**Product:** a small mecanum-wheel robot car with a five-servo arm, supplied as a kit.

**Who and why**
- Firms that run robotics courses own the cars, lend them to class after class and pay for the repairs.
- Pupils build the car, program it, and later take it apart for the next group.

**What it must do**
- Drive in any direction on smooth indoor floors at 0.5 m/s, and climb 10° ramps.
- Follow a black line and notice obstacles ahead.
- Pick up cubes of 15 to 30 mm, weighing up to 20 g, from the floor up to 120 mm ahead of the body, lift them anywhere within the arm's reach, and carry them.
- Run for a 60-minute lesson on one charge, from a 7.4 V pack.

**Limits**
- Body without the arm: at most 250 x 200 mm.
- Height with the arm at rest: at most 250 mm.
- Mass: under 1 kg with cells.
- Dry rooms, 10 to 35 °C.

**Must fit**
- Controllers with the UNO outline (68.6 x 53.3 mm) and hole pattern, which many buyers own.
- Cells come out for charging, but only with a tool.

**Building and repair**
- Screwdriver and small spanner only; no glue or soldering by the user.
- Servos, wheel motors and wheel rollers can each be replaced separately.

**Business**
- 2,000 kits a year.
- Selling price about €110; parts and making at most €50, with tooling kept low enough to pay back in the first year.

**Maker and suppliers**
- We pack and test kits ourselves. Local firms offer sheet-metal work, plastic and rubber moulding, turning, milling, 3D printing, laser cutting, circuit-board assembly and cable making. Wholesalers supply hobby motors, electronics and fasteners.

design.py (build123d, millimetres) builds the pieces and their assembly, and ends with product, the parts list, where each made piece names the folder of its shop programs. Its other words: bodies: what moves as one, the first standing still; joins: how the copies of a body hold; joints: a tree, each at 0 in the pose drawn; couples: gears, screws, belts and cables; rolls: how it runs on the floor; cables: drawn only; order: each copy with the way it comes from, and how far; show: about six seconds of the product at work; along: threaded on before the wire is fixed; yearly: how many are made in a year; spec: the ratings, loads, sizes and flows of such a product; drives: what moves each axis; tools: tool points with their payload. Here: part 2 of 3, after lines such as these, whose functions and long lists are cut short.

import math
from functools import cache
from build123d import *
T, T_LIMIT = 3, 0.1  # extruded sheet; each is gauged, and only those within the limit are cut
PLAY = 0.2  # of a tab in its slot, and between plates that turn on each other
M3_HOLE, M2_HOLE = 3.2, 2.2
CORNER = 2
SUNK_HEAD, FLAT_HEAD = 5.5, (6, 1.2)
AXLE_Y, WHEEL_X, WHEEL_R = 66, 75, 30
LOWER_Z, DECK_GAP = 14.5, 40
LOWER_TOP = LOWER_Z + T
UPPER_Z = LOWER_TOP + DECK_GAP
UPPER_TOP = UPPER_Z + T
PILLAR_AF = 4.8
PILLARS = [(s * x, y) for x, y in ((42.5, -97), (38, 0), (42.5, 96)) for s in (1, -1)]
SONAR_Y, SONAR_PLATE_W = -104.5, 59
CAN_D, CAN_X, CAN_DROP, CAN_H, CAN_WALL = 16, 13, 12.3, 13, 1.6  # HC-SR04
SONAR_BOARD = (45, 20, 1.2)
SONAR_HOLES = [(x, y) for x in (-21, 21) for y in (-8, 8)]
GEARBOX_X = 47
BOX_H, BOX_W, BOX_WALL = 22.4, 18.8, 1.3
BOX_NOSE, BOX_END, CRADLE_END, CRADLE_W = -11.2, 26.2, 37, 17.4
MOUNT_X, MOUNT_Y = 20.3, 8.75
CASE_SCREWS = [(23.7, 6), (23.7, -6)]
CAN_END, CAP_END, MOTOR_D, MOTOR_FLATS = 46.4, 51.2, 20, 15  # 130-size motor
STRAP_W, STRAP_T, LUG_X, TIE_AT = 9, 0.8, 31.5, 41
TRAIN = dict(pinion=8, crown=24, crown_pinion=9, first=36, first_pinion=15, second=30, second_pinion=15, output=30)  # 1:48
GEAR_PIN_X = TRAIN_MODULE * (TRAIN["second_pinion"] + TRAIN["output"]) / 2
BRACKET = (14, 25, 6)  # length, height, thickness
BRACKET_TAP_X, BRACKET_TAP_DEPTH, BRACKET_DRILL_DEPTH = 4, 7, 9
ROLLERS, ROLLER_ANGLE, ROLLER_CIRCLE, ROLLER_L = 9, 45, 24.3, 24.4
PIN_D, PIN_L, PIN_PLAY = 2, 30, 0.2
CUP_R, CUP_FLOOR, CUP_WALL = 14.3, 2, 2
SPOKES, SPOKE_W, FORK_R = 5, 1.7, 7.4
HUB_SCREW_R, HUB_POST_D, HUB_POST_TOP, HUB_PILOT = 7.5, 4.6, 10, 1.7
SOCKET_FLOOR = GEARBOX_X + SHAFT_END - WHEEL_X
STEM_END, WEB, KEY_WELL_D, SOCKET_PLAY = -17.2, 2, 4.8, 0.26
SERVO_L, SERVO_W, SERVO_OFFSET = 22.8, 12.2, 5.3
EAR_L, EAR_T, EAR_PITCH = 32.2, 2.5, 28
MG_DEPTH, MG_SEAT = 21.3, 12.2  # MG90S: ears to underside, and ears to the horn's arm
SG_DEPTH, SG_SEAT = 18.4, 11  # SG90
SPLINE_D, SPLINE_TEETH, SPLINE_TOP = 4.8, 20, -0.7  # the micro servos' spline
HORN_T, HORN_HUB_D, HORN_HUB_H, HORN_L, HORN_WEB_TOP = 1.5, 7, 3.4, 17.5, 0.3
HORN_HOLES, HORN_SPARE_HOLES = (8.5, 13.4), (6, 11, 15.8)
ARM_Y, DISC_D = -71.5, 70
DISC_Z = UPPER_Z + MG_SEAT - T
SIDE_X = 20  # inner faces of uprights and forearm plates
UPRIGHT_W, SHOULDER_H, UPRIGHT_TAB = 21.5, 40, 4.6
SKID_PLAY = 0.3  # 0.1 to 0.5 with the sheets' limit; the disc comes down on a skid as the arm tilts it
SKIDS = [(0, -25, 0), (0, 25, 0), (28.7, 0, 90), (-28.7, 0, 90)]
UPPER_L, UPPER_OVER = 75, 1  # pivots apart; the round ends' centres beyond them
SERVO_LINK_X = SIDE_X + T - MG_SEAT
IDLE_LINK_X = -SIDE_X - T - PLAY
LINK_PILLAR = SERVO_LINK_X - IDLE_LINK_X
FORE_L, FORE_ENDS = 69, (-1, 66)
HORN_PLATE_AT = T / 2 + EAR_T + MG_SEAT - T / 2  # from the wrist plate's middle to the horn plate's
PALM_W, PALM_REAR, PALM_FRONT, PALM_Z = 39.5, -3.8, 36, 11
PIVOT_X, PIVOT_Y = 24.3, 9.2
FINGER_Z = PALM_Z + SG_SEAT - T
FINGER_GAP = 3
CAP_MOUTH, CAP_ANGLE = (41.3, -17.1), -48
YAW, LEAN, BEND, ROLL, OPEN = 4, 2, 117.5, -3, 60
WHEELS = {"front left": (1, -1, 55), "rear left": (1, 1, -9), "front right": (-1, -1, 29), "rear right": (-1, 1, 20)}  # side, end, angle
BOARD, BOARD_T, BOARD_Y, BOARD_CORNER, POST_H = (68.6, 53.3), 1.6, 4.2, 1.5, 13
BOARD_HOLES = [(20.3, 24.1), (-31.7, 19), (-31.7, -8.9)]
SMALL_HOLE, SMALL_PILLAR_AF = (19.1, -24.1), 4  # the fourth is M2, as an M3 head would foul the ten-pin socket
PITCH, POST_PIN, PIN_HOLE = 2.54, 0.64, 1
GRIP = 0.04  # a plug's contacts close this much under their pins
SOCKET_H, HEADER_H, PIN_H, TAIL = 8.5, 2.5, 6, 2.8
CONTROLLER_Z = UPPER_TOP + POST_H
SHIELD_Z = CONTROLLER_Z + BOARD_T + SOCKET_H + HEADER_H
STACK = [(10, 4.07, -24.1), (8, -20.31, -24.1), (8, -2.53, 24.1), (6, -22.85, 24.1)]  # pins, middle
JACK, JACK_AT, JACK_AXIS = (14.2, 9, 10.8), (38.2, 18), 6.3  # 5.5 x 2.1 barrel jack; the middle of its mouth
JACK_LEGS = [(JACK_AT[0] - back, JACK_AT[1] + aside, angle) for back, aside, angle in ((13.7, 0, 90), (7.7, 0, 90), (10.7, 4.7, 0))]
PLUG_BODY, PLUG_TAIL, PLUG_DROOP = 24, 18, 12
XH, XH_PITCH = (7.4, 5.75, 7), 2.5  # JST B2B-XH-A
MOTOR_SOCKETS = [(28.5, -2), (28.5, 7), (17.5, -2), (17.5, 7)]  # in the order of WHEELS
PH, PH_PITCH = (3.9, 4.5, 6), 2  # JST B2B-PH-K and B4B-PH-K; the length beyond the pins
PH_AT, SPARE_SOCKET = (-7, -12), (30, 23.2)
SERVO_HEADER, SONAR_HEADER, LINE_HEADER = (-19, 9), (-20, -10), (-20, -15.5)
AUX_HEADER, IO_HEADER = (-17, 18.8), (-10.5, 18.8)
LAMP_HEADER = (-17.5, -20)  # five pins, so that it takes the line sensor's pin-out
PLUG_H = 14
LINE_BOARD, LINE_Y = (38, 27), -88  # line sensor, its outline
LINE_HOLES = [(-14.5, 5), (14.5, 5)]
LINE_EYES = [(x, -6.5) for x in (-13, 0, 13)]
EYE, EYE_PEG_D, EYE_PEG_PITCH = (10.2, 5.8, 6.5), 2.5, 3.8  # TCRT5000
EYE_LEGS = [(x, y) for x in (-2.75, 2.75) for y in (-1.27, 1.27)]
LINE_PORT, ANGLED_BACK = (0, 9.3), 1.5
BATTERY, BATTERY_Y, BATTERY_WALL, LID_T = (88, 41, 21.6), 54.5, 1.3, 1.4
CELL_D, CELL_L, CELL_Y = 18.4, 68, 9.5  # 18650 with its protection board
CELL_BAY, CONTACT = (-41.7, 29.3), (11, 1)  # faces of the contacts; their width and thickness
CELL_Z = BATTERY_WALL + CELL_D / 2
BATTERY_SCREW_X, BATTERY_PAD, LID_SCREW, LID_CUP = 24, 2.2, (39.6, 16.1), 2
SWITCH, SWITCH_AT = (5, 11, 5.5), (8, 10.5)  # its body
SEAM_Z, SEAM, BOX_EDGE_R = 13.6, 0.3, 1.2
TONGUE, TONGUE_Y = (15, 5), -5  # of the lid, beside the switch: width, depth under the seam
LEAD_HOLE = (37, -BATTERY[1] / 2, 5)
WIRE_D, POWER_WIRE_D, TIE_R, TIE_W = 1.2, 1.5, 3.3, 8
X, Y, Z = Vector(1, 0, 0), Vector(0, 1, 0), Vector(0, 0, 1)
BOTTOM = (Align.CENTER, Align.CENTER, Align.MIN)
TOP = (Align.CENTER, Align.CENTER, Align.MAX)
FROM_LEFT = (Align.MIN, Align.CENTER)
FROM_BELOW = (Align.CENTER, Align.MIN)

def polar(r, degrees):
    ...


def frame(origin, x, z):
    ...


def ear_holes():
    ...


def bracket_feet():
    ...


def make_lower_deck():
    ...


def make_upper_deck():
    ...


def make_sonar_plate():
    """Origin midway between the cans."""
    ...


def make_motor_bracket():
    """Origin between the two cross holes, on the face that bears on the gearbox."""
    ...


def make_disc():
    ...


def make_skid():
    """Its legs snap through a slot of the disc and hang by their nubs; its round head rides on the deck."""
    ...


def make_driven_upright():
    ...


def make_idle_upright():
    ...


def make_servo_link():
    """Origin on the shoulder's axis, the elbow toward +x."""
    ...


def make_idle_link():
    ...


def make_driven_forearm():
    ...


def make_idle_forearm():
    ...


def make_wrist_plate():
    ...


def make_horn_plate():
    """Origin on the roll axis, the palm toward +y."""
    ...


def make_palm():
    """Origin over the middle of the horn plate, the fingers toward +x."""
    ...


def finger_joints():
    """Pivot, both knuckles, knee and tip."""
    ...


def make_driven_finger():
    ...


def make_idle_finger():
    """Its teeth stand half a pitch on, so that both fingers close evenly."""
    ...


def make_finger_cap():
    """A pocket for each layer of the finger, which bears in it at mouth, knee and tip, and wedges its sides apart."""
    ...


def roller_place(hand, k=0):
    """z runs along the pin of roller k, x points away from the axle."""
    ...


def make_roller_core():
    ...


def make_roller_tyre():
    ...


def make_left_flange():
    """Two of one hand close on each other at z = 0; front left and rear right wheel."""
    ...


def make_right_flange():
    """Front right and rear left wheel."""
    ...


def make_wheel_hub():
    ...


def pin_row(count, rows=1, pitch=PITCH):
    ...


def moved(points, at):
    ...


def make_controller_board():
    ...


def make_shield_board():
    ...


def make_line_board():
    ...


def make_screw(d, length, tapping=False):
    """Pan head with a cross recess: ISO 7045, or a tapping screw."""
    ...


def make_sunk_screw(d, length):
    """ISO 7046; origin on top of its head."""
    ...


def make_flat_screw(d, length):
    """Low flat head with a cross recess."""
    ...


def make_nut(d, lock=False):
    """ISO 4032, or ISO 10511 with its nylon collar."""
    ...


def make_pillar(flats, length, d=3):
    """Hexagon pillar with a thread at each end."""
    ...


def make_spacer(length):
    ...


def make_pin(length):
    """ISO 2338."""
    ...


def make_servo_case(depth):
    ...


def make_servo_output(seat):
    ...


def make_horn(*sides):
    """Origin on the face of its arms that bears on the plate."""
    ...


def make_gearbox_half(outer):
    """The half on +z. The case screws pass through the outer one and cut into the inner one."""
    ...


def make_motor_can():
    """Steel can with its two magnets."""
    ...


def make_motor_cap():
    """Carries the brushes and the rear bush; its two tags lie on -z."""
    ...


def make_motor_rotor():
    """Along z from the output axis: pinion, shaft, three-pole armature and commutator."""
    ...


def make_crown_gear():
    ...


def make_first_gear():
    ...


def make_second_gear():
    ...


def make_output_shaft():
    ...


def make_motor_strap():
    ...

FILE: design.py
def make_motor_tie():
    """Cable tie round can and strap; it relieves the solder tags."""
    grow = (CRADLE_W - MOTOR_FLATS) / 2 + STRAP_T
    with BuildPart() as tie:
        with BuildSketch():
            for more, mode in ((0.8, Mode.ADD), (0, Mode.SUBTRACT)):
                RectangleRounded(MOTOR_D + 2 * more, MOTOR_FLATS + 2 * (grow + more), 5.5 + more, mode=mode)
            with Locations(Location(polar(12.9, 44), 44)):
                Rectangle(3, 4)
        extrude(amount=2.5)
    return tie.part


# ================================================================ bought: electrics
def make_sonar():
    """HC-SR04; origin on the board's front, the cans toward +z."""
    with BuildPart() as sonar:
        Box(*SONAR_BOARD, align=TOP)
        with Locations(*SONAR_HOLES):
            Hole(M2_HOLE / 2)
        with BuildSketch(), Locations((0, 8)):  # crystal
            SlotOverall(10, 3.6)
        extrude(amount=3.2)
        with Locations((0, -8.6, -SONAR_BOARD[2])):
            Box(4 * PITCH, PITCH, HEADER_H, align=TOP)
            with Locations(*pin_row(4)):
                Box(POST_PIN, POST_PIN, HEADER_H + PIN_H, align=TOP)
        with Locations(*[(x, 2, -SONAR_BOARD[2]) for x in (-13, 0, 13)]):  # chips
            Box(4, 8.6, 1.5, align=TOP)
    return sonar.part


def make_sonar_can():
    with BuildPart() as can:
        Cylinder(CAN_D / 2, CAN_H, align=BOTTOM)
        fillet(can.edges().group_by(Axis.Z)[-1], 0.6)
        with Locations((0, 0, CAN_H)):
            Cylinder(CAN_D / 2 - CAN_WALL, 5, align=TOP, mode=Mode.SUBTRACT)
        with Locations((0, 0, CAN_H - 5)):  # the transducer's cone
            Cone(1, 3.6, 2, align=BOTTOM)
    return can.part


def make_sonar_mesh():
    """Closes a can, just behind its rim."""
    with BuildPart() as mesh:
        with BuildSketch():
            for size, pitches, counts in (((0.25, CAN_D), (1.4, 0), (9, 1)), ((CAN_D, 0.25), (0, 1.4), (1, 9))):
                with GridLocations(*pitches, *counts):
                    Rectangle(*size)
            Circle(CAN_D / 2 - CAN_WALL, mode=Mode.INTERSECT)
        extrude(amount=0.2)
    return mesh.part


def make_line_eye():
    """TCRT5000; it hangs under its board."""
    with BuildPart() as eye:
        Box(*EYE, align=TOP)
        with Locations((-2.4, 0, -EYE[2]), (2.4, 0, -EYE[2])):
            Cylinder(1.6, 1, align=BOTTOM, mode=Mode.SUBTRACT)
        with Locations(*EYE_LEGS):
            Box(0.5, 0.5, TAIL, align=BOTTOM)
        with GridLocations(0, EYE_PEG_PITCH, 1, 2):
            Cylinder(0.9, BOARD_T, align=BOTTOM)
    return eye.part


@cache
def make_header(count, rows=1):
    with BuildPart() as header:
        Box(count * PITCH, rows * PITCH, HEADER_H, align=BOTTOM)
        with Locations(*[(x, y, -TAIL) for x, y in pin_row(count, rows)]):
            Box(POST_PIN, POST_PIN, TAIL + HEADER_H + PIN_H, align=BOTTOM)
    return header.part


def make_angled_header(count):
    """Origin in the row of its tails; the pins point along +y."""
    with BuildPart() as header:
        with Locations((0, ANGLED_BACK)):
            Box(count * PITCH, HEADER_H, PITCH, align=(Align.CENTER, Align.MIN, Align.MIN))
        with Locations(*[(x, -POST_PIN / 2, (PITCH + POST_PIN) / 2) for x, _ in pin_row(count)]):
            Box(POST_PIN, POST_PIN / 2 + ANGLED_BACK + HEADER_H + PIN_H, POST_PIN, align=(Align.CENTER, Align.MIN, Align.MAX))
            Box(POST_PIN, POST_PIN, (PITCH + POST_PIN) / 2 + TAIL, align=(Align.CENTER, Align.MIN, Align.MAX))
    return header.part


@cache
def make_socket(count):
    with BuildPart() as socket:
        Box(count * PITCH, PITCH, SOCKET_H, align=BOTTOM)
        with Locations(*pin_row(count)):
            Box(POST_PIN, 0.4, TAIL, align=TOP)
            with Locations((0, 0, SOCKET_H)):
                Box(POST_PIN, POST_PIN - GRIP, PIN_H + 0.5, align=TOP, mode=Mode.SUBTRACT)
    return socket.part


@cache
def make_plug(count):
    """2.54 mm crimp housing; its mouth is at z = 0."""
    with BuildPart() as plug:
        Box(count * PITCH, PITCH - 0.1, PLUG_H, align=BOTTOM)
        with Locations(*pin_row(count)):
            Box(POST_PIN, POST_PIN - GRIP, PIN_H + 0.5, align=BOTTOM, mode=Mode.SUBTRACT)
    return plug.part


def make_extension_plug():
    with BuildPart() as plug:
        Box(3 * PITCH, PITCH - 0.1, PLUG_H, align=TOP)
        with Locations(*pin_row(3)):
            Box(POST_PIN, POST_PIN, PIN_H, align=BOTTOM)
    return plug.part


def shrouded_socket(size, pins, post):
    length, width, high = size
    with BuildPart() as socket:
        Box(*size, align=BOTTOM)
        with Locations((0, 0, 1.6)):
            Box(length - 1.4, width - 1.4, high, align=BOTTOM, mode=Mode.SUBTRACT)
            with Locations((0, -width / 2, 1.4)):  # keyway
                Box(1.4, 2, high, align=BOTTOM, mode=Mode.SUBTRACT)
        with Locations(*[(x, y, -BOARD_T) for x, y in pins]):
            Box(post, post, BOARD_T + high - 1, align=BOTTOM)
    return socket.part


def make_xh_socket():
    return shrouded_socket(XH, pin_row(2, pitch=XH_PITCH), POST_PIN)


def make_ph_socket(count):
    ends, width, high = PH
    return shrouded_socket(((count - 1) * PH_PITCH + ends, width, high), pin_row(count, pitch=PH_PITCH), 0.5)


def make_xh_plug():
    length, width, high = XH
    with BuildPart() as plug:
        with Locations((0, 0, 1.6)):
            Box(length - 1.4, width - 1.4, high - 1.6, align=BOTTOM)
            with Locations(*pin_row(2, pitch=XH_PITCH)):
                Box(POST_PIN, POST_PIN - GRIP, 5, align=BOTTOM, mode=Mode.SUBTRACT)
        with Locations((0, -width / 2, 3.2)):  # key
            Box(1.2, 0.8, high - 3.2, align=(Align.CENTER, Align.MIN, Align.MIN))
        with Locations((0, 0, high)):
            Box(length, width, 2, align=BOTTOM)
    return plug.part


def make_barrel_jack():
    """Origin on the board, under the middle of its mouth."""
    with BuildPart() as jack:
        Box(3.5, JACK[1], JACK[2], align=(Align.MAX, Align.CENTER, Align.MIN))
        with BuildSketch(Plane.YZ):
            Rectangle(JACK[1], JACK_AXIS, align=FROM_BELOW)
            with Locations((0, JACK_AXIS)):
                Circle(JACK[1] / 2 - 0.1)
        extrude(amount=-JACK[0])
        with BuildSketch(Plane.YZ), Locations((0, JACK_AXIS)):
            Circle((5.5 - GRIP) / 2)
            Circle(2.1 / 2, mode=Mode.SUBTRACT)
        extrude(amount=-10, mode=Mode.SUBTRACT)
        with Locations(*[Location((x - JACK_AT[0], y - JACK_AT[1], -TAIL), angle) for x, y, angle in JACK_LEGS]):
            Box(2.2, 0.7, 2 * TAIL, align=BOTTOM)
    return jack.part


def make_barrel_plug():
    """5.5 x 2.1; origin on its shoulder, the lead toward +z."""
    with BuildPart() as plug:
        Cylinder(5.5 / 2, 9.5, align=TOP)
        Cylinder(2.1 / 2, 9.5, align=TOP, mode=Mode.SUBTRACT)
        Cylinder(4.4, PLUG_BODY, align=BOTTOM)
        with Locations(*[(0, 0, z) for z in (2, 6, 10, 14)]):  # grip rings
            Cylinder(4.8, 2.6, align=BOTTOM)
        with Locations(Pos(0, 0, PLUG_BODY - 1) * Rot(0, PLUG_DROOP, 0)):
            Cone(3, 1.9, PLUG_TAIL, align=BOTTOM)
            for k in range(5):  # ribs of the bend relief
                with Locations((0, 0, 1.6 + 3.4 * k)):
                    Cylinder(4 - 0.35 * k, 2.2, align=BOTTOM)
    return plug.part


def lid_skirt(grow=0):
    """The part of the walls that belongs to the lid."""
    length, width, high = BATTERY
    with BuildPart() as skirt:
        with BuildSketch(Plane.XY.offset(SEAM_Z)):
            RectangleRounded(length + 2 * grow, width + 2 * grow, CORNER)
            Rectangle(length - 2 * BATTERY_WALL, width - 2 * BATTERY_WALL, mode=Mode.SUBTRACT)
        extrude(amount=high - LID_T - SEAM_Z + grow)
        with BuildSketch(Plane.YZ.offset(length / 2 - BATTERY_WALL)), Locations((TONGUE_Y, SEAM_Z)):
            Trapezoid(*[side + grow for side in TONGUE], 70, align=FROM_BELOW, rotation=180)
        extrude(amount=BATTERY_WALL + grow)
    return skirt.part


def make_battery_box():
    length, width, high = BATTERY
    with BuildPart() as box:
        with BuildSketch():
            RectangleRounded(length, width, CORNER)
        extrude(amount=SEAM_Z)
        fillet(box.edges().group_by(Axis.Z)[0], BOX_EDGE_R)
        chamfer(box.edges().group_by(Axis.Z)[-1], SEAM)
        Box(length - 2 * BATTERY_WALL, width - 2 * BATTERY_WALL, high - LID_T, align=BOTTOM)
        with BuildSketch(Plane.XY.offset(BATTERY_WALL)):
            Rectangle(length - 2 * BATTERY_WALL, width - 2 * BATTERY_WALL)
            with Locations((CELL_BAY[1] + CONTACT[1], 0)):  # wall between cells and switch
                Rectangle(BATTERY_WALL, width, align=FROM_LEFT, mode=Mode.SUBTRACT)
            with Locations(LID_SCREW):
                Circle(2.4, mode=Mode.SUBTRACT)
        extrude(amount=high, mode=Mode.SUBTRACT)
        side, thick = CONTACT
        for x, y, span in ((CELL_BAY[0] - thick / 2, 0, 2 * CELL_Y + side), *[(CELL_BAY[1] + thick / 2, s * CELL_Y, side) for s in (1, -1)]):  # pockets for the contacts
            with Locations((x, y, CELL_Z)):
                Box(thick + 0.8, span + 2, side + 2)
                Box(thick, span, side, mode=Mode.SUBTRACT)
                with Locations((-math.copysign(thick, x), 0)):
                    Box(thick, span - 2, side - 2, mode=Mode.SUBTRACT)
        with Locations((length / 2 - BATTERY_WALL - SWITCH[0] / 2, *SWITCH_AT)):  # the switch's cradle, with a window for its tags
            Box(*[size + 1.6 for size in SWITCH])
            Box(*SWITCH, mode=Mode.SUBTRACT)
            with Locations((0, -SWITCH[1] / 2)):
                Box(3, 2, SWITCH[2], mode=Mode.SUBTRACT)
        with Locations((*LID_SCREW, high - LID_T)):
            CounterBoreHole(HUB_PILOT / 2, 3, LID_CUP, 9)
        with GridLocations(2 * BATTERY_SCREW_X, 0, 2, 1):  # the screws' heads lie sunk, clear of the cells
            Cylinder(4.2, BATTERY_PAD, align=BOTTOM)
            with Locations((0, 0, BATTERY_PAD)):
                CounterSinkHole(M3_HOLE / 2, SUNK_HEAD / 2, counter_sink_angle=90)
        with Locations((length / 2, *SWITCH_AT)):
            Box(4, 7, 4.4, mode=Mode.SUBTRACT)
        with Locations(LEAD_HOLE):
            Box(5, 4, 4, mode=Mode.SUBTRACT)
        with Locations(*[(CELL_BAY[1] + thick, s * CELL_Y, CELL_Z) for s in (1, -1)]):  # the contacts' wires
            Box(4, 5, 4, mode=Mode.SUBTRACT)
        add(lid_skirt(SEAM), mode=Mode.SUBTRACT)
    return box.part


def make_battery_lid():
    """Origin under the box. Its skirt fits over the partition and the contacts' pockets."""
    length, width, high = BATTERY
    with BuildPart() as lid:
        with BuildSketch(Plane.XY.offset(high)):
            RectangleRounded(length, width, CORNER)
        extrude(amount=-LID_T)
        fillet(lid.edges().group_by(Axis.Z)[-1], BOX_EDGE_R)
        add(lid_skirt())
        with Locations((*LID_SCREW, high)):
            Cylinder(2.9, LID_T + LID_CUP, align=TOP)
            CounterBoreHole(1.2, 2.2, LID_CUP)
    return lid.part


def make_cell_contact(*ends):
    """A plate across z with a pip (+) or a coil (-) for each cell: y, and the length that it stands out."""
    ys = [y for y, _ in ends]
    with BuildPart() as contact:
        with Locations((0, (max(ys) + min(ys)) / 2)):
            Box(CONTACT[0], max(ys) - min(ys) + CONTACT[0], CONTACT[1], align=TOP)
        for y, out in ends:
            with Locations((0, y)):
                Cone(4 if out > 1 else 2.5, 2, out, align=BOTTOM)
    return contact.part


def make_slide_switch():
    """Origin on the inside of the box's end wall."""
    with BuildPart() as switch:
        Box(*SWITCH, align=(Align.MAX, Align.CENTER, Align.CENTER))
        with Locations((0, 1.6)):
            Box(2.6, 3, 3.2, align=(Align.MIN, Align.CENTER, Align.CENTER))
    return switch.part


def make_cell():
    with BuildPart() as cell:
        Cylinder(CELL_D / 2, CELL_L - 1.2, align=BOTTOM)
        chamfer(cell.edges().filter_by(GeomType.CIRCLE), 0.4)
        Cylinder(3.3, CELL_L, align=BOTTOM)
    return cell.part


def make_bundle_tie():
    """Hook-and-loop; its free end hangs down for the fingers to pull."""
    with BuildPart() as tie:
        with BuildSketch():
            Circle(TIE_R + 2)
            with Locations((TIE_R + 1.4, 0)):
                Rectangle(1, 7, align=FROM_BELOW)
            Circle(TIE_R, mode=Mode.SUBTRACT)
        extrude(amount=TIE_W / 2, both=True)
    return tie.part


# ================================================================ where things stand
OVER = Rot(180, 0, 0)

WHEEL_AT = [frame((side * WHEEL_X, end * AXLE_Y, WHEEL_R), Z, X * side) * Rot(0, 0, angle) for side, end, angle in WHEELS.values()]
HANDS = [-side * end for side, end, _ in WHEELS.values()]
MOTOR_AT = [frame((side * GEARBOX_X, end * AXLE_Y, WHEEL_R), Y * -end, X * side) for side, end, _ in WHEELS.values()]
BRACKET_AT = [frame((side * (GEARBOX_X - BOX_W / 2), end * (AXLE_Y - MOUNT_X), WHEEL_R), Y * -side, X * -side) for side, end, _ in WHEELS.values()]
ROLLER_AT = [at * roller_place(hand, k) for at, hand in zip(WHEEL_AT, HANDS) for k in range(ROLLERS)]
SONAR = frame((0, SONAR_Y + T / 2, UPPER_Z - CAN_DROP), X, -Y)
LINE = Pos(0, LINE_Y, LOWER_TOP)
CONTROLLER, SHIELD = Pos(0, BOARD_Y, CONTROLLER_Z), Pos(0, BOARD_Y, SHIELD_Z)
ON_CONTROLLER, ON_SHIELD = CONTROLLER * Pos(0, 0, BOARD_T), SHIELD * Pos(0, 0, BOARD_T)
BOX = Pos(0, BATTERY_Y, UPPER_TOP)
POWER_PLUG = ON_CONTROLLER * frame((*JACK_AT, JACK_AXIS), -Z, X)

DISC = Pos(0, ARM_Y, DISC_Z) * Rot(0, 0, YAW)
SHOULDER = DISC * frame((0, 0, T + SHOULDER_H), Z, X)  # x up, y ahead, z to the left
UPPER = SHOULDER * Rot(0, 0, LEAN)
ELBOW = UPPER * Pos(UPPER_L, 0, 0)
FORE = ELBOW * Rot(0, 0, BEND)
WRIST = FORE * Pos(FORE_L, SERVO_OFFSET, 0) * Rot(90, 0, 0)  # x ahead, y to the left, z up
HAND = WRIST * Pos(HORN_PLATE_AT, 0, 0) * Rot(ROLL, 0, 0)
FINGER_MID = FINGER_Z + T + FINGER_GAP / 2
LEFT_FINGER = HAND * Pos(PIVOT_X, PIVOT_Y, FINGER_MID) * Rot(0, 0, OPEN)
RIGHT_FINGER = HAND * Pos(PIVOT_X, -PIVOT_Y, FINGER_MID) * Rot(0, 0, -OPEN) * OVER
FINGERS = [(LEFT_FINGER, Location()), (RIGHT_FINGER, OVER)]  # each with the turn that points z up again
LAYERS = (-FINGER_GAP / 2 - T, FINGER_GAP / 2)

# base, shoulder, elbow, wrist, gripper
SERVO_AT = [Pos(0, ARM_Y, UPPER_Z) * Rot(0, 0, 90), UPPER * Pos(0, 0, SERVO_LINK_X), ELBOW * Pos(0, 0, SERVO_LINK_X) * Rot(0, 0, 180), WRIST * frame((T / 2 + EAR_T, 0, 0), Z, X), HAND * Pos(PIVOT_X, PIVOT_Y, PALM_Z) * Rot(0, 0, 180)]
HORN_AT = [DISC * Pos(0, 0, T) * Rot(0, 0, 90), SHOULDER * Pos(0, 0, SIDE_X + T) * Rot(0, 0, 180), FORE * Pos(0, 0, SIDE_X + T), HAND * frame((T / 2, 0, 0), Y, X), LEFT_FINGER * Pos(0, 0, -FINGER_GAP / 2)]
HORN_ARMS = [(1, -1), (1,), (1,), (1, -1), (1,)]
# Two screws a horn. A two-armed horn has them in its outer holes, so that no head passes over the servo's gear dome.
HORN_SCREWS = [[s * HORN_HOLES[-1] for s in arms] if len(arms) == 2 else HORN_HOLES for arms in HORN_ARMS]
EAR_FACES = [(T, -EAR_T), (T, -EAR_T), (T, -EAR_T), (0, -EAR_T - T), (T, -EAR_T)]  # under the screw's head, and on the nut
T_SLOTS = [(DISC * Pos(s * (SIDE_X + T / 2), 0, T) * OVER, 3) for s in (1, -1)]  # z points out of the slot; the nut's distance from the edge
T_SLOTS += [(FORE * Pos(FORE_L, 0, s * SIDE_X) * Rot(90 - 90 * s, 0, 0), 2.4) for s in (1, -1)] + [(HAND * Pos(0, 0, PALM_Z), 1.8)]
PIVOTS = [UPPER * Pos(x, 0, IDLE_LINK_X - T) * OVER for x in (0, UPPER_L)]
PLUG_AT = [ON_SHIELD * Pos(x, SERVO_HEADER[1], HEADER_H) * Rot(0, 0, 90) for x, _ in moved(pin_row(5), SERVO_HEADER)]
EXTENSION = DISC * Pos(28.5, -5, 150 - DISC_Z) * Rot(20, 0, 0) * Rot(0, 0, 60)
BUNDLE = Pos(2, -31, 120) * Rot(0, 0, 10) * Rot(-62, 0, 0)
SONAR_PLUG = SONAR * Pos(0, -8.6, -SONAR_BOARD[2] - HEADER_H) * OVER
LINE_PLUG = LINE * Pos(*LINE_PORT, BOARD_T) * frame((0, ANGLED_BACK + HEADER_H, PITCH / 2), X, Y)


def spot(place, x=0, y=0, z=0):
    return (place * Pos(x, y, z)).position


def way(place, v=Z):
    return spot(place, *v) - spot(place)


if __name__ == "__main__":
    screw_m3x8, screw_m3x10, screw_m2x8, nut_m3, nut_m2 = make_screw(3, 8), make_screw(3, 10), make_screw(2, 8), make_nut(3), make_nut(2)
    left_flange, right_flange, hub, core, tyre, roller_pin = make_left_flange(), make_right_flange(), make_wheel_hub(), make_roller_core(), make_roller_tyre(), make_pin(PIN_L)
    outer_half, inner_half, can, motor_cap, rotor = make_gearbox_half(True), make_gearbox_half(False), make_motor_can(), make_motor_cap(), make_motor_rotor()
    crown, first_gear, second_gear, shaft, gear_pin = make_crown_gear(), make_first_gear(), make_second_gear(), make_output_shaft(), make_pin(BOX_W - 0.8)
    strap, motor_tie, bracket, skid = make_motor_strap(), make_motor_tie(), make_motor_bracket(), make_skid()
    mg_case, mg_output, single_horn, double_horn = make_servo_case(MG_DEPTH), make_servo_output(MG_SEAT), make_horn(1), make_horn(1, -1)
    driven_finger, idle_finger, finger_cap = make_driven_finger(), make_idle_finger(), make_finger_cap()
    sonar_can, sonar_mesh, line_eye, xh_socket, xh_plug, cell = make_sonar_can(), make_sonar_mesh(), make_line_eye(), make_xh_socket(), make_xh_plug(), make_cell()
    knuckles = [at * Pos(joint) * up for at, up in FINGERS for joint in finger_joints()[1:3]]
    right_pivot = HAND * Pos(PIVOT_X, -PIVOT_Y, 0)
    board_posts = [Pos(x, BOARD_Y + y, UPPER_TOP) for x, y in BOARD_HOLES]
    small_post = Pos(SMALL_HOLE[0], BOARD_Y + SMALL_HOLE[1], UPPER_TOP)
    strips = lambda count: [Pos(x, y, 0) for n, x, y in STACK if n == count]
    front_contact, rear_contact = BOX * frame((CELL_BAY[0], 0, CELL_Z), -Z, X), BOX * frame((CELL_BAY[1], 0, CELL_Z), Z, -X)
    coil = CELL_BAY[1] - CELL_BAY[0] - CELL_L - 0.5

    assembly = Compound(children=[
        Pos(0, 0, LOWER_Z) * make_lower_deck(),  # Lower deck-1
        Pos(0, 0, UPPER_Z) * make_upper_deck(),  # Upper deck-1
        *[Pos(x, y, LOWER_TOP) * make_pillar(PILLAR_AF, DECK_GAP) for x, y in PILLARS],  # Deck pillar
        *[Pos(x, y, LOWER_Z) * OVER * screw_m3x8 for x, y in PILLARS],  # Deck screw
        *[Pos(x, y, UPPER_TOP) * screw_m3x8 for x, y in PILLARS],  # Deck screw
        *[at * bracket for at in BRACKET_AT],  # Motor bracket
        *[Pos(x, y, LOWER_Z) * OVER * screw_m3x8 for x, y in bracket_feet()],  # Bracket screw
        *[at * Pos(MOUNT_X, s * MOUNT_Y, BOX_W / 2) * make_screw(3, 30) for at in MOTOR_AT for s in (1, -1)],  # Motor screw
        *[at * Pos(MOUNT_X, s * MOUNT_Y, -BOX_W / 2 - BRACKET[2]) * OVER * make_nut(3, True) for at in MOTOR_AT for s in (1, -1)],  # Motor nut
        *[at * outer_half for at in MOTOR_AT],  # Gearbox outer half
        *[at * OVER * inner_half for at in MOTOR_AT],  # Gearbox inner half
        *[at * Pos(x, y, BOX_W / 2 - 1.6) * make_screw(1.7, 14, True) for at in MOTOR_AT for x, y in CASE_SCREWS],  # Gearbox screw
        *[at * can for at in MOTOR_AT],  # Motor can
        *[at * motor_cap for at in MOTOR_AT],  # Motor end cap
        *[at * Rot(0, 90, 0) * rotor for at in MOTOR_AT],  # Motor rotor
        *[at * strap for at in MOTOR_AT],  # Motor strap
        *[at * Pos(TIE_AT, 0, 0) * Plane.YZ.location * motor_tie for at in MOTOR_AT],  # Motor tie
        *[at * Pos(GEAR_PIN_X, 0, 0.4 - BOX_W / 2) * gear_pin for at in MOTOR_AT],  # Gear pin
        *[at * Pos(GEAR_PIN_X, 0, 0) * crown for at in MOTOR_AT],  # Crown gear
        *[at * first_gear for at in MOTOR_AT],  # First gear
        *[at * Pos(GEAR_PIN_X, 0, 0) * second_gear for at in MOTOR_AT],  # Second gear
        *[at * Pos(0, 0, GEARBOX_X - WHEEL_X) * shaft for at in WHEEL_AT],  # Output shaft
        *[at * turn * left_flange for at, hand in zip(WHEEL_AT, HANDS) if hand > 0 for turn in (OVER, Location())],  # Left flange
        *[at * turn * right_flange for at, hand in zip(WHEEL_AT, HANDS) if hand < 0 for turn in (OVER, Location())],  # Right flange
        *[at * hub for at in WHEEL_AT],  # Wheel hub
        *[at * Pos(polar(HUB_SCREW_R, k * 360 / SPOKES)) * Pos(0, 0, -CUP_FLOOR) * OVER * make_screw(2.2, 9.5, True) for at in WHEEL_AT for k in range(SPOKES)],  # Flange screw
        *[at * Pos(0, 0, SOCKET_FLOOR + WEB) * make_screw(2.2, 9.5, True) for at in WHEEL_AT],  # Wheel screw
        *[at * Pos(0, 0, -PIN_L / 2) * roller_pin for at in ROLLER_AT],  # Roller pin
        *[at * core for at in ROLLER_AT],  # Roller core
        *[at * tyre for at in ROLLER_AT],  # Roller tyre
        SONAR * make_sonar_plate(),  # Sonar plate-1
        SONAR * make_sonar(),  # Sonar board-1
        *[SONAR * Pos(s * CAN_X, 0, 0) * sonar_can for s in (1, -1)],  # Sonar can
        *[SONAR * Pos(s * CAN_X, 0, CAN_H - 1) * sonar_mesh for s in (1, -1)],  # Sonar mesh

        *[SONAR * Pos(x, y, T) * screw_m2x8 for x, y in SONAR_HOLES],  # Sonar screw
        *[SONAR * Pos(x, y, -SONAR_BOARD[2]) * OVER * nut_m2 for x, y in SONAR_HOLES],  # Sonar nut
        LINE * make_line_board(),  # Line sensor board-1
        *[LINE * Pos(x, y, 0) * line_eye for x, y in LINE_EYES],  # Line sensor eye
        *[LINE * Pos(x, y, -T) * OVER * screw_m3x8 for x, y in LINE_HOLES],  # Line sensor screw
        *[LINE * Pos(x, y, BOARD_T) * nut_m3 for x, y in LINE_HOLES],  # Line sensor nut
        *[at * make_pillar(PILLAR_AF, POST_H) for at in board_posts],  # Board pillar
        *[at * Pos(0, 0, -T) * OVER * screw_m3x8 for at in board_posts],  # Board pillar screw
        *[at * Pos(0, 0, POST_H + BOARD_T) * make_screw(3, 6) for at in board_posts],  # Board screw
        small_post * make_pillar(SMALL_PILLAR_AF, POST_H, 2),  # Small pillar-1
        *[small_post * at * screw_m2x8 for at in (Pos(0, 0, -T) * OVER, Pos(0, 0, POST_H + BOARD_T))],  # Small pillar screw
        CONTROLLER * make_controller_board(),  # Controller board-1
        *[ON_CONTROLLER * at * make_socket(10) for at in strips(10)],  # Socket strip 10
        *[ON_CONTROLLER * at * make_socket(8) for at in strips(8)],  # Socket strip 8
        *[ON_CONTROLLER * at * make_socket(6) for at in strips(6)],  # Socket strip 6
        ON_CONTROLLER * Pos(*JACK_AT, 0) * make_barrel_jack(),  # Barrel jack-1
        ON_CONTROLLER * Pos(*IO_HEADER, 0) * make_header(10, 2),  # IO header-1
        SHIELD * make_shield_board(),  # Shield board-1
        *[SHIELD * at * OVER * make_header(10) for at in strips(10)],  # Pin header 10
        *[SHIELD * at * OVER * make_header(8) for at in strips(8)],  # Pin header 8
        *[SHIELD * at * OVER * make_header(6) for at in strips(6)],  # Pin header 6
        *[ON_SHIELD * Pos(*at, 0) * make_header(5) for at in (LINE_HEADER, LAMP_HEADER)],  # Pin header 5
        LINE * Pos(*LINE_PORT, BOARD_T) * make_angled_header(5),  # Angled header-1
        *[ON_SHIELD * Pos(*at, 0) * make_header(4) for at in (SONAR_HEADER, AUX_HEADER)],  # Pin header 4
        ON_SHIELD * Pos(*PH_AT, 0) * make_ph_socket(4),  # PH socket-1
        ON_SHIELD * Pos(*SPARE_SOCKET, 0) * make_ph_socket(2),  # Spare socket-1
        ON_SHIELD * Pos(*SERVO_HEADER, 0) * make_header(5, 3),  # Servo header-1
        *[ON_SHIELD * Pos(*at, 0) * xh_socket for at in MOTOR_SOCKETS],  # XH socket
        *[ON_SHIELD * Pos(*at, 0) * xh_plug for at in MOTOR_SOCKETS],  # Motor plug
        *[at * make_plug(3) for at in (*PLUG_AT, EXTENSION)],  # Servo plug
        EXTENSION * make_extension_plug(),  # Extension plug-1
        *[at * make_plug(4) for at in (ON_SHIELD * Pos(*SONAR_HEADER, HEADER_H), SONAR_PLUG)],  # Sonar plug
        *[at * make_plug(5) for at in (ON_SHIELD * Pos(*LINE_HEADER, HEADER_H), LINE_PLUG)],  # Line sensor plug
        POWER_PLUG * make_barrel_plug(),  # Barrel plug-1
        BUNDLE * Rot(0, 0, 20) * make_bundle_tie(),  # Bundle tie-1
        BOX * make_battery_box(),  # Battery box-1
        BOX * make_battery_lid(),  # Battery lid-1
        BOX * Pos(*LID_SCREW, BATTERY[2] - LID_CUP) * make_screw(2.2, 6.5, True),  # Lid screw-1
        front_contact * make_cell_contact((CELL_Y, 0.5), (-CELL_Y, coil)),  # Bridge contact-1
        rear_contact * make_cell_contact((-CELL_Y, 0.5)),  # Plus contact-1
        rear_contact * make_cell_contact((CELL_Y, coil)),  # Minus contact-1
        BOX * Pos(BATTERY[0] / 2 - BATTERY_WALL, *SWITCH_AT) * make_slide_switch(),  # Power switch-1
        *[at * Pos(0, y, coil) * cell for at, y in ((front_contact, -CELL_Y), (rear_contact, CELL_Y))],  # Cell
        *[BOX * Pos(s * BATTERY_SCREW_X, 0, BATTERY_PAD) * make_sunk_screw(3, 8) for s in (1, -1)],  # Battery screw
        *[BOX * Pos(s * BATTERY_SCREW_X, 0, -T) * OVER * nut_m3 for s in (1, -1)],  # Battery nut
        *[at * mg_case for at in SERVO_AT[:4]],  # MG90S case
        *[at * Pos(0, 0, -MG_SEAT) * mg_output for at in HORN_AT[:4]],  # MG90S output
        SERVO_AT[4] * make_servo_case(SG_DEPTH),  # SG90 case-1
        HORN_AT[4] * Pos(0, 0, -SG_SEAT) * make_servo_output(SG_SEAT),  # SG90 output-1
        *[at * Pos(x, y, head) * screw_m2x8 for at, (head, _) in zip(SERVO_AT, EAR_FACES) for x, y in ear_holes()],  # Ear screw
        *[at * Pos(x, y, nut) * OVER * Rot(0, 0, 30) * nut_m2 for at, (_, nut) in zip(SERVO_AT, EAR_FACES) for x, y in ear_holes()],  # Ear nut
        *[at * double_horn for at, arms in zip(HORN_AT, HORN_ARMS) if len(arms) == 2],  # Double horn
        *[at * single_horn for at, arms in zip(HORN_AT, HORN_ARMS) if len(arms) == 1],  # Single horn
        *[at * Pos(0, 0, HORN_WEB_TOP) * make_screw(2.5, 6) for at in HORN_AT],  # Spline screw
        *[at * Pos(x, 0, -T) * OVER * make_screw(2.2, 6.5, True) for at, holes in zip(HORN_AT, HORN_SCREWS) for x in holes],  # Horn screw
        DISC * make_disc(),  # Disc-1
        *[DISC * Pos(x, y, -SKID_PLAY) * Rot(0, 0, angle) * Rot(90, 0, 0) * Pos(0, 0, -T / 2) * skid for x, y, angle in SKIDS],  # Skid
        SHOULDER * Pos(0, 0, SIDE_X) * make_driven_upright(),  # Driven upright-1
        SHOULDER * Pos(0, 0, -SIDE_X - T) * make_idle_upright(),  # Idle upright-1
        *[at * Pos(0, 0, T) * screw_m3x10 for at, _ in T_SLOTS[:4]],  # Slot screw
        T_SLOTS[4][0] * Pos(0, 0, T) * screw_m3x8,  # Palm screw-1
        *[at * Pos(0, 0, -deep) * OVER * nut_m3 for at, deep in T_SLOTS],  # Slot nut
        UPPER * Pos(0, 0, SERVO_LINK_X) * make_servo_link(),  # Servo link-1
        UPPER * Pos(0, 0, IDLE_LINK_X - T) * make_idle_link(),  # Idle link-1
        UPPER * Pos(UPPER_L / 2, 0, IDLE_LINK_X) * make_pillar(5.5, LINK_PILLAR),  # Link pillar-1
        *[UPPER * Pos(UPPER_L / 2, 0, z) * turn * screw_m3x10 for z, turn in ((SERVO_LINK_X + T, Location()), (IDLE_LINK_X - T, OVER))],  # Link screw
        *[at * make_screw(3, 12) for at in PIVOTS],  # Pivot screw
        *[at * Pos(0, 0, -2 * T - PLAY - 0.1) * OVER * make_nut(3, True) for at in PIVOTS],  # Lock nut
        FORE * Pos(0, 0, SIDE_X) * make_driven_forearm(),  # Driven forearm-1
        FORE * Pos(0, 0, -SIDE_X - T) * make_idle_forearm(),  # Idle forearm-1
        WRIST * frame((-T / 2, 0, SERVO_OFFSET), Y, X) * make_wrist_plate(),  # Wrist plate-1
        HAND * frame((-T / 2, 0, 0), Y, X) * make_horn_plate(),  # Horn plate-1
        HAND * Pos(0, 0, PALM_Z) * make_palm(),  # Palm-1
        *[LEFT_FINGER * Pos(0, 0, z) * driven_finger for z in LAYERS],  # Driven finger
        *[RIGHT_FINGER * Pos(0, 0, z) * idle_finger for z in reversed(LAYERS)],  # Idle finger
        *[at * Pos(0, 0, -FINGER_GAP / 2) * make_spacer(FINGER_GAP) for at in (*knuckles, RIGHT_FINGER)],  # Short spacer
        *[at * Pos(0, 0, FINGER_GAP / 2 + T) * make_screw(3, 14) for at in knuckles],  # Finger screw
        *[at * Pos(0, 0, -FINGER_GAP / 2 - T) * OVER * nut_m3 for at in knuckles],  # Finger nut
        *[at * frame(CAP_MOUTH, Z, polar(1, CAP_ANGLE)) * finger_cap for at, _ in FINGERS],  # Finger cap
        right_pivot * Pos(0, 0, PALM_Z + T) * make_spacer(FINGER_Z - PALM_Z - T),  # Long spacer-1
        right_pivot * Pos(0, 0, FINGER_Z + 2 * T + FINGER_GAP + 0.1) * make_flat_screw(3, 25),  # Finger pivot screw-1
        right_pivot * Pos(0, 0, PALM_Z) * OVER * make_nut(3, True),  # Lock nut-3
    ])


# ================================================================ the product
def named(piece, *numbers):
    return [f"{piece}-{n}" for n in numbers]


def run(piece, first, count):
    return named(piece, *range(first, first + count))


def put(copies, side=None, travel=30, **more):
    copies = [copies] if isinstance(copies, str) else copies
    return {"put": copies, **({"from": side, "travel": travel} if side is not None else {}), **more}


def group(name, *steps):
    return {"group": name, "steps": list(steps)}


def made(material, finish, *names):
    return {name: {"folder": name.lower().replace(" ", "_"), "material": material, "finish": finish} for name in names}


def standard(size, *names):
    return {name: {"bought": size} for name in names}


def unit(what, finish, material, grams, **more):
    return {"bought": what, "finish": finish, "material": material, "grams": grams, **more}


def tapped(d, pitch, start, end):
    return {"male": False, "d": d, "pitch": pitch, "from": start, "to": end}


def outer_thread(d, pitch, start, end):
    return {"male": True, "d": d, "pitch": pitch, "from": (0, 0, -start), "to": (0, 0, -end)}


def pillar_threads(length, d=3, pitch=0.5):
    deep = min(8, length / 2)
    return [tapped(d, pitch, (0, 0, 0), (0, 0, deep)), tapped(d, pitch, (0, 0, length), (0, 0, length - deep))]


def spline_thread(seat):
    return [tapped(2.5, 0.45, (0, 0, seat + SPLINE_TOP), (0, 0, seat + SPLINE_TOP - 5.5))]


BLACK, YELLOW, WHITE, BLUE, NAVY = "#141416 plastic", "#ffc91e plastic", "#f2f1ec plastic", "#1676c8 plastic", "#2a4a9c plastic"
TT = "TT gear motor 3-6 V 200 rpm with 1:48 gearbox"
MG90S, SG90 = "MG90S metal-gear micro servo 4.8-6 V, 300 mm lead", "SG90 micro servo 4.8-6 V, 250 mm lead"
SONAR_UNIT, HOLDER = "HC-SR04 ultrasonic sensor 5 V 15 mA", "battery holder for 2 x 18650 with switch 5 A"
PIECES = {
    **made("acrylic", BLACK, "Lower deck", "Upper deck", "Sonar plate", "Disc", "Skid", "Driven upright", "Idle upright", "Servo link", "Idle link"),
    **made("acrylic", BLACK, "Driven forearm", "Idle forearm", "Wrist plate", "Horn plate", "Palm", "Driven finger", "Idle finger"),
    **made("ABS", YELLOW, "Left flange", "Right flange"),
    **made("ABS", BLACK, "Wheel hub"),
    **made("acetal (POM)", BLACK, "Roller core"),
    **made("TPE", "#2b2b2d rubber", "Roller tyre", "Finger cap"),
    **made("aluminium 6061-T6", "aluminium", "Motor bracket"),
    **made("FR4", BLACK, "Controller board", "Shield board", "Line sensor board"),
    **standard("ISO7045 M3x6", "Board screw"),
    **standard("ISO7045 M3x8", "Deck screw", "Bracket screw", "Line sensor screw", "Board pillar screw", "Palm screw"),
    **standard("ISO7045 M3x10", "Slot screw", "Link screw"),
    **standard("ISO7045 M3x12", "Pivot screw"),
    **standard("ISO7045 M3x14", "Finger screw"),
    **standard("ISO7045 M3x30", "Motor screw"),
    **standard("ISO7045 M2.5x6", "Spline screw"),
    **standard("ISO7045 M2x8", "Sonar screw", "Ear screw", "Small pillar screw"),
    **standard("TAPPING 2.2x6.5", "Horn screw", "Lid screw"),
    **standard("TAPPING 2.2x9.5", "Flange screw", "Wheel screw"),
    **standard("ISO4032 M3", "Line sensor nut", "Battery nut", "Slot nut", "Finger nut"),
    **standard("ISO4032 M2", "Sonar nut", "Ear nut"),
    **standard("ISO10511 M3", "Lock nut", "Motor nut"),
    **standard(f"ISO2338 {PIN_D}x{PIN_L}", "Roller pin"),
    "Battery screw": unit("ISO 7046 countersunk screw M3x8", "zinc steel", "steel", 0.5, threads=[outer_thread(3, 0.5, 1.7, 8)]),
    "Finger pivot screw": unit("low flat-head screw M3x25", "zinc steel", "steel", 1.4, threads=[outer_thread(3, 0.5, 0, 25)]),
    "Cell": unit("protected 18650 lithium-ion cell 3.7 V 2600 mAh 5 A", NAVY, "steel", 46),
    "Deck pillar": unit("brass hexagon standoff M3x40", "brass", "brass C360", 5.8, threads=pillar_threads(DECK_GAP)),
    "Board pillar": unit("brass hexagon standoff M3x13", "brass", "brass C360", 1.5, threads=pillar_threads(POST_H)),
    "Small pillar": unit("brass hexagon standoff M2x13", "brass", "brass C360", 1.2, threads=pillar_threads(POST_H, 2, 0.4)),
    "Link pillar": unit("nylon hexagon standoff M3x34", BLACK, "PA6", 0.9, threads=pillar_threads(LINK_PILLAR)),
    "Short spacer": unit("nylon spacer 7 x 3.2 x 3", WHITE, "PA6", 0.1),
    "Long spacer": unit("nylon spacer 7 x 3.2 x 5", WHITE, "PA6", 0.2),
    "Gearbox outer half": unit(TT, "#f4dc46 plastic", "ABS", 3.2),
    "Gearbox inner half": unit(TT, "#f4dc46 plastic", "ABS", 3.2),
    "Gearbox screw": unit(TT, "zinc steel", "steel", 0.3, threads=[outer_thread(1.7, -0.6, 0, 14)]),
    "Motor can": unit(TT, "zinc steel", "steel", 10),
    "Motor end cap": unit(TT, BLACK, "PA6", 1.5),
    "Motor rotor": unit(TT, "copper", "steel", 6),
    "Motor strap": unit(TT, "clear", "PVC", 0.5),
    "Gear pin": unit(TT, "steel", "steel", 0.4),
    "Crown gear": unit(TT, WHITE, "acetal (POM)", 0.5),
    "First gear": unit(TT, WHITE, "acetal (POM)", 1.2),
    "Second gear": unit(TT, WHITE, "acetal (POM)", 0.7),
    "Output shaft": unit(TT, WHITE, "acetal (POM)", 1.7),
    "Motor tie": unit("nylon cable tie 2.5 x 100", WHITE, "PA6", 0.2),
    "Bundle tie": unit("hook-and-loop cable tie 8 x 60", BLACK, "PA6", 0.3),
    "MG90S case": unit(MG90S, "#33262c plastic", "PC", 12),
    "MG90S output": unit(MG90S, "brass", "brass C360", 1.4, threads=spline_thread(MG_SEAT)),
    "SG90 case": unit(SG90, "#2c5fd8 plastic", "PC", 8.6),
    "SG90 output": unit(SG90, WHITE, "acetal (POM)", 0.4, threads=spline_thread(SG_SEAT)),
    "Single horn": unit("one-armed servo horn, 20-tooth spline", BLACK, "PA6", 0.2),
    "Double horn": unit("two-armed servo horn, 20-tooth spline", BLACK, "PA6", 0.3),
    "Sonar board": unit(SONAR_UNIT, BLACK, "FR4", 4.5),
    "Sonar can": unit(SONAR_UNIT, "aluminium", "aluminium", 2),
    "Sonar mesh": unit(SONAR_UNIT, BLACK, "PA6", 0.01),
    "Line sensor eye": unit("TCRT5000 reflective sensor", BLACK, "PC", 0.3),
    **{f"Socket strip {n}": unit(f"socket strip 2.54 mm 1 x {n}, 3 A", BLUE, "PBT-GF30", 0.08 * n) for n in (6, 8, 10)},
    **{f"Pin header {n}": unit(f"pin header 2.54 mm 1 x {n}, 3 A", BLUE, "PBT-GF30", 0.06 * n) for n in (4, 5, 6, 8, 10)},
    "Angled header": unit("right-angle pin header 2.54 mm 1 x 5, 3 A", BLUE, "PBT-GF30", 0.4),
    "Servo header": unit("pin header 2.54 mm 3 x 5, 3 A", BLUE, "PBT-GF30", 0.9),
    "IO header": unit("pin header 2.54 mm 2 x 10, 3 A", "brass", "PBT-GF30", 1.2),
    "XH socket": unit("JST XH socket B2B-XH-A, 3 A", WHITE, "PA6", 0.25),
    "PH socket": unit("JST PH socket B4B-PH-K, 2 A", WHITE, "PA6", 0.25),
    "Spare socket": unit("JST PH socket B2B-PH-K, 2 A", WHITE, "PA6", 0.15),
    "Motor plug": unit("JST XH plug XHP-2, 3 A", WHITE, "PA6", 0.3),
    "Servo plug": unit("servo plug 2.54 mm 3-way, 3 A", BLACK, "PA6", 0.5),
    "Extension plug": unit("servo extension plug 2.54 mm 3-way with pins, 3 A", BLACK, "PA6", 0.5),
    "Sonar plug": unit("crimp plug 2.54 mm 4-way", BLACK, "PA6", 0.6),
    "Line sensor plug": unit("crimp plug 2.54 mm 5-way", BLACK, "PA6", 0.8),
    "Barrel jack": unit("DC barrel jack 5.5 x 2.1 for boards, 5 A", BLACK, "PBT-GF30", 1.5),
    "Barrel plug": unit("DC barrel plug 5.5 x 2.1, 5 A", "#2b2b2d rubber", "PVC", 4),
    "Battery box": unit(HOLDER, BLACK, "ABS", 10.4),
    "Bridge contact": unit(HOLDER, "nickel", "spring steel", 1.2),
    "Plus contact": unit(HOLDER, "nickel", "spring steel", 0.4),
    "Minus contact": unit(HOLDER, "nickel", "spring steel", 0.7),
    "Power switch": unit(HOLDER, BLACK, "PA6", 0.8),
    "Battery lid": unit("lid of the battery holder", BLACK, "ABS", 7.5),
}
PIECES["Motor bracket"]["threads"] = [tapped(3, 0.5, (x, LOWER_TOP - WHEEL_R, BRACKET[2] / 2), (x, LOWER_TOP - WHEEL_R + BRACKET_TAP_DEPTH, BRACKET[2] / 2)) for x in (-BRACKET_TAP_X, BRACKET_TAP_X)]

BODIES = {
    "chassis": ["Lower deck-1"],
    "turntable": ["Disc-1", "Driven upright-1", "Idle upright-1", "Double horn-1", "Single horn-1", *run("Skid", 1, 4), *named("MG90S output", 1, 2), *named("Spline screw", 1, 2),
                  *run("Horn screw", 1, 4), *named("Slot screw", 1, 2), *named("Slot nut", 1, 2)],
    "upper arm": ["Servo link-1", "Idle link-1", "Link pillar-1", *named("Link screw", 1, 2), *named("MG90S case", 2, 3), *run("Ear screw", 3, 4), *run("Ear nut", 3, 4),
                  *named("Pivot screw", 1, 2), *named("Lock nut", 1, 2),
                  "Servo plug-6", "Extension plug-1"],  # these two only hang on their wires beside the upper arm
    "forearm": ["Driven forearm-1", "Idle forearm-1", "Wrist plate-1", "Single horn-2", "MG90S output-3", "Spline screw-3", *named("Horn screw", 5, 6), "MG90S case-4",
                *named("Ear screw", 7, 8), *named("Ear nut", 7, 8), *named("Slot screw", 3, 4), *named("Slot nut", 3, 4)],
    "hand": ["Horn plate-1", "Palm-1", "Double horn-2", "MG90S output-4", "Spline screw-4", *named("Horn screw", 7, 8), "SG90 case-1", *named("Ear screw", 9, 10), *named("Ear nut", 9, 10),
             "Palm screw-1", "Slot nut-5", "Long spacer-1", "Finger pivot screw-1", "Lock nut-3"],
    "left finger": [*named("Driven finger", 1, 2), "Single horn-3", "SG90 output-1", "Spline screw-5", *named("Horn screw", 9, 10), *named("Short spacer", 1, 2),
                    *named("Finger screw", 1, 2), *named("Finger nut", 1, 2), "Finger cap-1"],
    "right finger": [*named("Idle finger", 1, 2), *named("Short spacer", 3, 4, 5), *named("Finger screw", 3, 4), *named("Finger nut", 3, 4), "Finger cap-2"],
}


def hinge(name, on, moves, place, axis=Z, **more):
    return {"name": name, "type": "hinge", "on": on, "moves": moves, "at": spot(place), "axis": way(place, axis), **more}


# A servo turns 180 degrees, and the controller limits each range: the arm has no stops of its own. Shoulder and elbow together can reach the car and the floor.
JOINTS = [
    hinge("base", "chassis", "turntable", DISC, range=[-90 - YAW, 90 - YAW]),
    hinge("shoulder", "turntable", "upper arm", SHOULDER, range=[-60 - LEAN, 90 - LEAN]),
    hinge("elbow", "upper arm", "forearm", ELBOW, range=[-BEND, 150 - BEND]),
    hinge("wrist", "forearm", "hand", HAND, X, range=[-90 - ROLL, 90 - ROLL]),
    hinge("gripper", "hand", "left finger", LEFT_FINGER, range=[22 - OPEN, 67 - OPEN]),
    hinge("right finger", "hand", "right finger", RIGHT_FINGER * OVER, range=[OPEN - 67, OPEN - 22]),
]
COUPLES = [{"follows": "right finger", "drive": "gripper", "ratio": -1, "between": ["Idle finger-1", "Driven finger-1"]}]
# Peak is the stall torque: an MG90S's at 5.8 V, a wheel's at 6 V and 1.5 A. Rated, half of it or less, is what they bear for long. Speed is without load.
# Stretched level with its 20 g, the arm asks 0.18 N m of the shoulder: it lifts there slowly, and is not parked there.
DRIVES = [{"joint": joint, "by": [f"MG90S case-{n}", f"MG90S output-{n}"], "rated": 0.1, "peak": 0.21, "speed": 600} for n, joint in enumerate(("base", "shoulder", "elbow", "wrist"), 1)]
DRIVES.append({"joint": "gripper", "by": ["SG90 case-1", "SG90 output-1"], "rated": 0.07, "peak": 0.15, "speed": 500})
CONTROLLER_PORTS = ["Socket strip 10-1", "Socket strip 8-1", "Socket strip 8-2", "Socket strip 6-1", "Barrel jack-1", "IO header-1"]
SHIELD_PORTS = [*run("Pin header 5", 1, 2), *run("Pin header 4", 1, 2), "Servo header-1", "PH socket-1", "Spare socket-1", *run("XH socket", 1, 4)]
JOINS = [
    *[[skid, "Disc-1", "snap"] for skid in run("Skid", 1, 4)],
    *[[f"Finger cap-{n}", f"{finger} finger-{layer}", "press"] for n, finger in ((1, "Driven"), (2, "Idle")) for layer in (1, 2)],
    *[[copy, "Controller board-1", "solder"] for copy in CONTROLLER_PORTS],
    *[[copy, "Shield board-1", "solder"] for copy in ("Pin header 10-1", "Pin header 8-1", "Pin header 8-2", "Pin header 6-1", *SHIELD_PORTS)],
    *[[copy, "Line sensor board-1", "solder"] for copy in ("Angled header-1", *run("Line sensor eye", 1, 3))],
    # Plugs and headers are held by their sprung contacts, and pull off by hand
    *[[f"Pin header {n}", f"Socket strip {n}", "press"] for n in ("10-1", "8-1", "8-2", "6-1")],
    *[[f"Motor plug-{n}", f"XH socket-{n}", "press"] for n in range(1, 5)],
    *[[f"Servo plug-{n}", "Servo header-1", "press"] for n in range(1, 6)],
    ["Servo plug-6", "Extension plug-1", "press"], ["Barrel plug-1", "Barrel jack-1", "press"],
    ["Sonar plug-1", "Pin header 4-1", "press"], ["Sonar plug-2", "Sonar board-1", "press"],
    ["Line sensor plug-1", "Pin header 5-1", "press"], ["Line sensor plug-2", "Angled header-1", "press"],
]

MOTOR_STEPS, WHEEL_STEPS, TYRES = [], [], []
for n, (corner, wheel, motor, hand) in enumerate(zip(WHEELS, WHEEL_AT, MOTOR_AT, HANDS), 1):
    out, pair, first = way(wheel), (2 * n - 1, 2 * n), (n - 1) * ROLLERS + 1
    flanges = run("Left flange" if hand > 0 else "Right flange", 2 * HANDS[:n].count(hand) - 1, 2)
    screws = run("Flange screw", (n - 1) * SPOKES + 1, SPOKES)
    BODIES[f"{corner} wheel"] = [f"Wheel hub-{n}", *flanges, f"Output shaft-{n}", f"Wheel screw-{n}", *screws, *run("Roller pin", first, ROLLERS)]
    JOINTS.append(hinge(f"{corner} wheel", "chassis", f"{corner} wheel", wheel))
    DRIVES.append({"joint": f"{corner} wheel", "by": [f"Gearbox outer half-{n}", f"Output shaft-{n}"], "rated": 0.03, "peak": 0.08, "speed": 1200})
    JOINS.append([f"Motor tie-{n}", f"Motor can-{n}", "tie"])

    # The motor drives the wheel. The train is listed from the wheel back, with its gears at their pitch circles
    driver, driver_copy = f"{corner} wheel", f"Output shaft-{n}"
    for piece, place, ratio in (
        ("Second gear", motor * Pos(GEAR_PIN_X, 0, 0), -TRAIN["output"] / TRAIN["second_pinion"]),
        ("First gear", motor, -TRAIN["second"] / TRAIN["first_pinion"]),
        ("Crown gear", motor * Pos(GEAR_PIN_X, 0, 0), -TRAIN["first"] / TRAIN["crown_pinion"]),
        ("Motor rotor", motor * Pos(CRADLE_END, 0, 0) * Rot(0, 90, 0), TRAIN["crown"] / TRAIN["pinion"]),
    ):
        name = f"{corner} {piece.lower()}"
        BODIES[name] = [f"{piece}-{n}"]
        JOINTS.append(hinge(name, "chassis", name, place))
        COUPLES.append({"follows": name, "drive": driver, "ratio": ratio, "between": [f"{piece}-{n}", driver_copy], "unit": True})
        driver, driver_copy = name, f"{piece}-{n}"

    rollers = []
    for k in range(first, first + ROLLERS):
        BODIES[f"roller {k}"] = [f"Roller core-{k}", f"Roller tyre-{k}"]
        JOINTS.append(hinge(f"roller {k}", f"{corner} wheel", f"roller {k}", ROLLER_AT[k - 1]))
        JOINS.append([f"Roller tyre-{k}", f"Roller core-{k}", "overmould"])
        # Each pin is pushed into the inner flange, whose pocket pinches it at its angle; then its roller slides on. The outer flange shuts the pins in.
        # The tyre is moulded on its core, not pushed over it
        along = way(ROLLER_AT[k - 1])
        rollers += [put(f"Roller pin-{k}", along, 10), group(f"roller {k}", put(f"Roller core-{k}"), put(f"Roller tyre-{k}", along)), put(f"@roller {k}", along)]
    TYRES.append([f"{corner} wheel", *run("Roller tyre", first, ROLLERS)])

    gearmotor = [f"{piece}-{n}" for piece, data in PIECES.items() if data.get("bought") == TT and piece != "Gearbox screw"] + named("Gearbox screw", *pair)
    MOTOR_STEPS += [
        group(f"{corner} motor", put(gearmotor), put(f"Motor tie-{n}", in_place="tied"), put(named("Motor screw", *pair), out, 35), put(f"Motor bracket-{n}", -out), put(named("Motor nut", *pair), -out)),
        put(f"@{corner} motor", Z), put(named("Bracket screw", *pair), -Z)]
    WHEEL_STEPS += [
        group(f"{corner} wheel", put(flanges[0]), *rollers, put(flanges[1], out), put(f"Wheel hub-{n}", out, 40), put(screws, -out)),
        put(f"@{corner} wheel", out), put(f"Wheel screw-{n}", out, 40)]


def servo_steps(n, case, output):
    """The servo goes into its window and is held by its ears."""
    out, pair = way(SERVO_AT[n - 1]), (2 * n - 1, 2 * n)
    return [put([case, output], out if n == 4 else -out), put(named("Ear screw", *pair), out), put(named("Ear nut", *pair), -out)]


def horn_steps(n, horn):
    out = way(HORN_AT[n - 1])
    return [put(horn, out), put(named("Horn screw", 2 * n - 1, 2 * n), -out)]


LEFT, AHEAD, PALM_UP = way(SHOULDER), way(HAND, X), way(HAND)
ORDER = [
    put("Lower deck-1"), *MOTOR_STEPS,
    group("line sensor", put("Line sensor board-1"), put(run("Line sensor eye", 1, 3), -Z), put("Angled header-1", Z)),
    put("@line sensor", Z), put(run("Line sensor screw", 1, 2), -Z), put(run("Line sensor nut", 1, 2), Z), put("Line sensor plug-2", Y, 12),
    put(run("Deck pillar", 1, 6), Z), put(run("Deck screw", 1, 6), -Z),
    group("sonar", put("Sonar plate-1"), put(["Sonar board-1", *run("Sonar can", 1, 2), *run("Sonar mesh", 1, 2)], Y), put(run("Sonar screw", 1, 4), -Y), put(run("Sonar nut", 1, 4), Y), put("Sonar plug-2", Y)),
    put("@sonar", Z, 50),
    group("controller", put("Controller board-1"), put(CONTROLLER_PORTS, Z)),
    group("shield", put("Shield board-1"), put(["Pin header 10-1", "Pin header 8-1", "Pin header 8-2", "Pin header 6-1"], -Z), put(SHIELD_PORTS, Z)),
    group("upper deck", put("Upper deck-1"), *servo_steps(1, "MG90S case-1", "MG90S output-1"),
          put([*run("Board pillar", 1, 3), "Small pillar-1"], Z), put([*run("Board pillar screw", 1, 3), "Small pillar screw-1"], -Z),
          put([f"{piece}-1" for piece, data in PIECES.items() if data.get("bought") == HOLDER], Z), put(run("Battery screw", 1, 2), Z), put(run("Battery nut", 1, 2), -Z)),
    put("@upper deck", Z, 50), put(run("Deck screw", 7, 6), Z),
    put("@controller", Z), put([*run("Board screw", 1, 3), "Small pillar screw-2"], Z), put("@shield", Z),
    *WHEEL_STEPS,
    group("driven upright", put("Driven upright-1"), *horn_steps(2, "Single horn-1")),
    group("turntable", put("Disc-1"), *horn_steps(1, "Double horn-1"), put("@driven upright", Z), put("Idle upright-1", Z),
          put("Slot nut-1", LEFT), put("Slot nut-2", -LEFT), put(named("Slot screw", 1, 2), -Z), put(run("Skid", 1, 4), -Z)),
    put("@turntable", Z), put("Spline screw-1", Z),
    group("servo link", put("Servo link-1"), *servo_steps(2, "MG90S case-2", "MG90S output-2"), *servo_steps(3, "MG90S case-3", "MG90S output-3"), put("Link pillar-1", -LEFT), put("Link screw-1", LEFT)),
    put("@servo link", path=[LEFT * -5, Z * 60]), put("Spline screw-2", LEFT),
    put("Idle link-1", -LEFT), put("Link screw-2", -LEFT), put("Lock nut-1", way(SHOULDER, Y)), put("Pivot screw-1", -LEFT),
    group("driven forearm", put("Driven forearm-1"), *horn_steps(3, "Single horn-2")),
    group("forearm", put("Wrist plate-1"), *servo_steps(4, "MG90S case-4", "MG90S output-4"), put("@driven forearm", LEFT), put("Idle forearm-1", -LEFT),
          put(named("Slot nut", 3, 4), AHEAD), put("Slot screw-3", LEFT), put("Slot screw-4", -LEFT)),
    put("@forearm", path=[LEFT * 5, AHEAD * 60]), put("Spline screw-3", LEFT), put("Lock nut-2", Z), put("Pivot screw-2", -LEFT),
    group("palm", put("Palm-1"), *servo_steps(5, "SG90 case-1", "SG90 output-1")),
    group("hand", put("Horn plate-1"), *horn_steps(4, "Double horn-2"), put("@palm", PALM_UP), put("Slot nut-5", -AHEAD), put("Palm screw-1", PALM_UP)),
    put("@hand", AHEAD), put("Spline screw-4", AHEAD, 50),
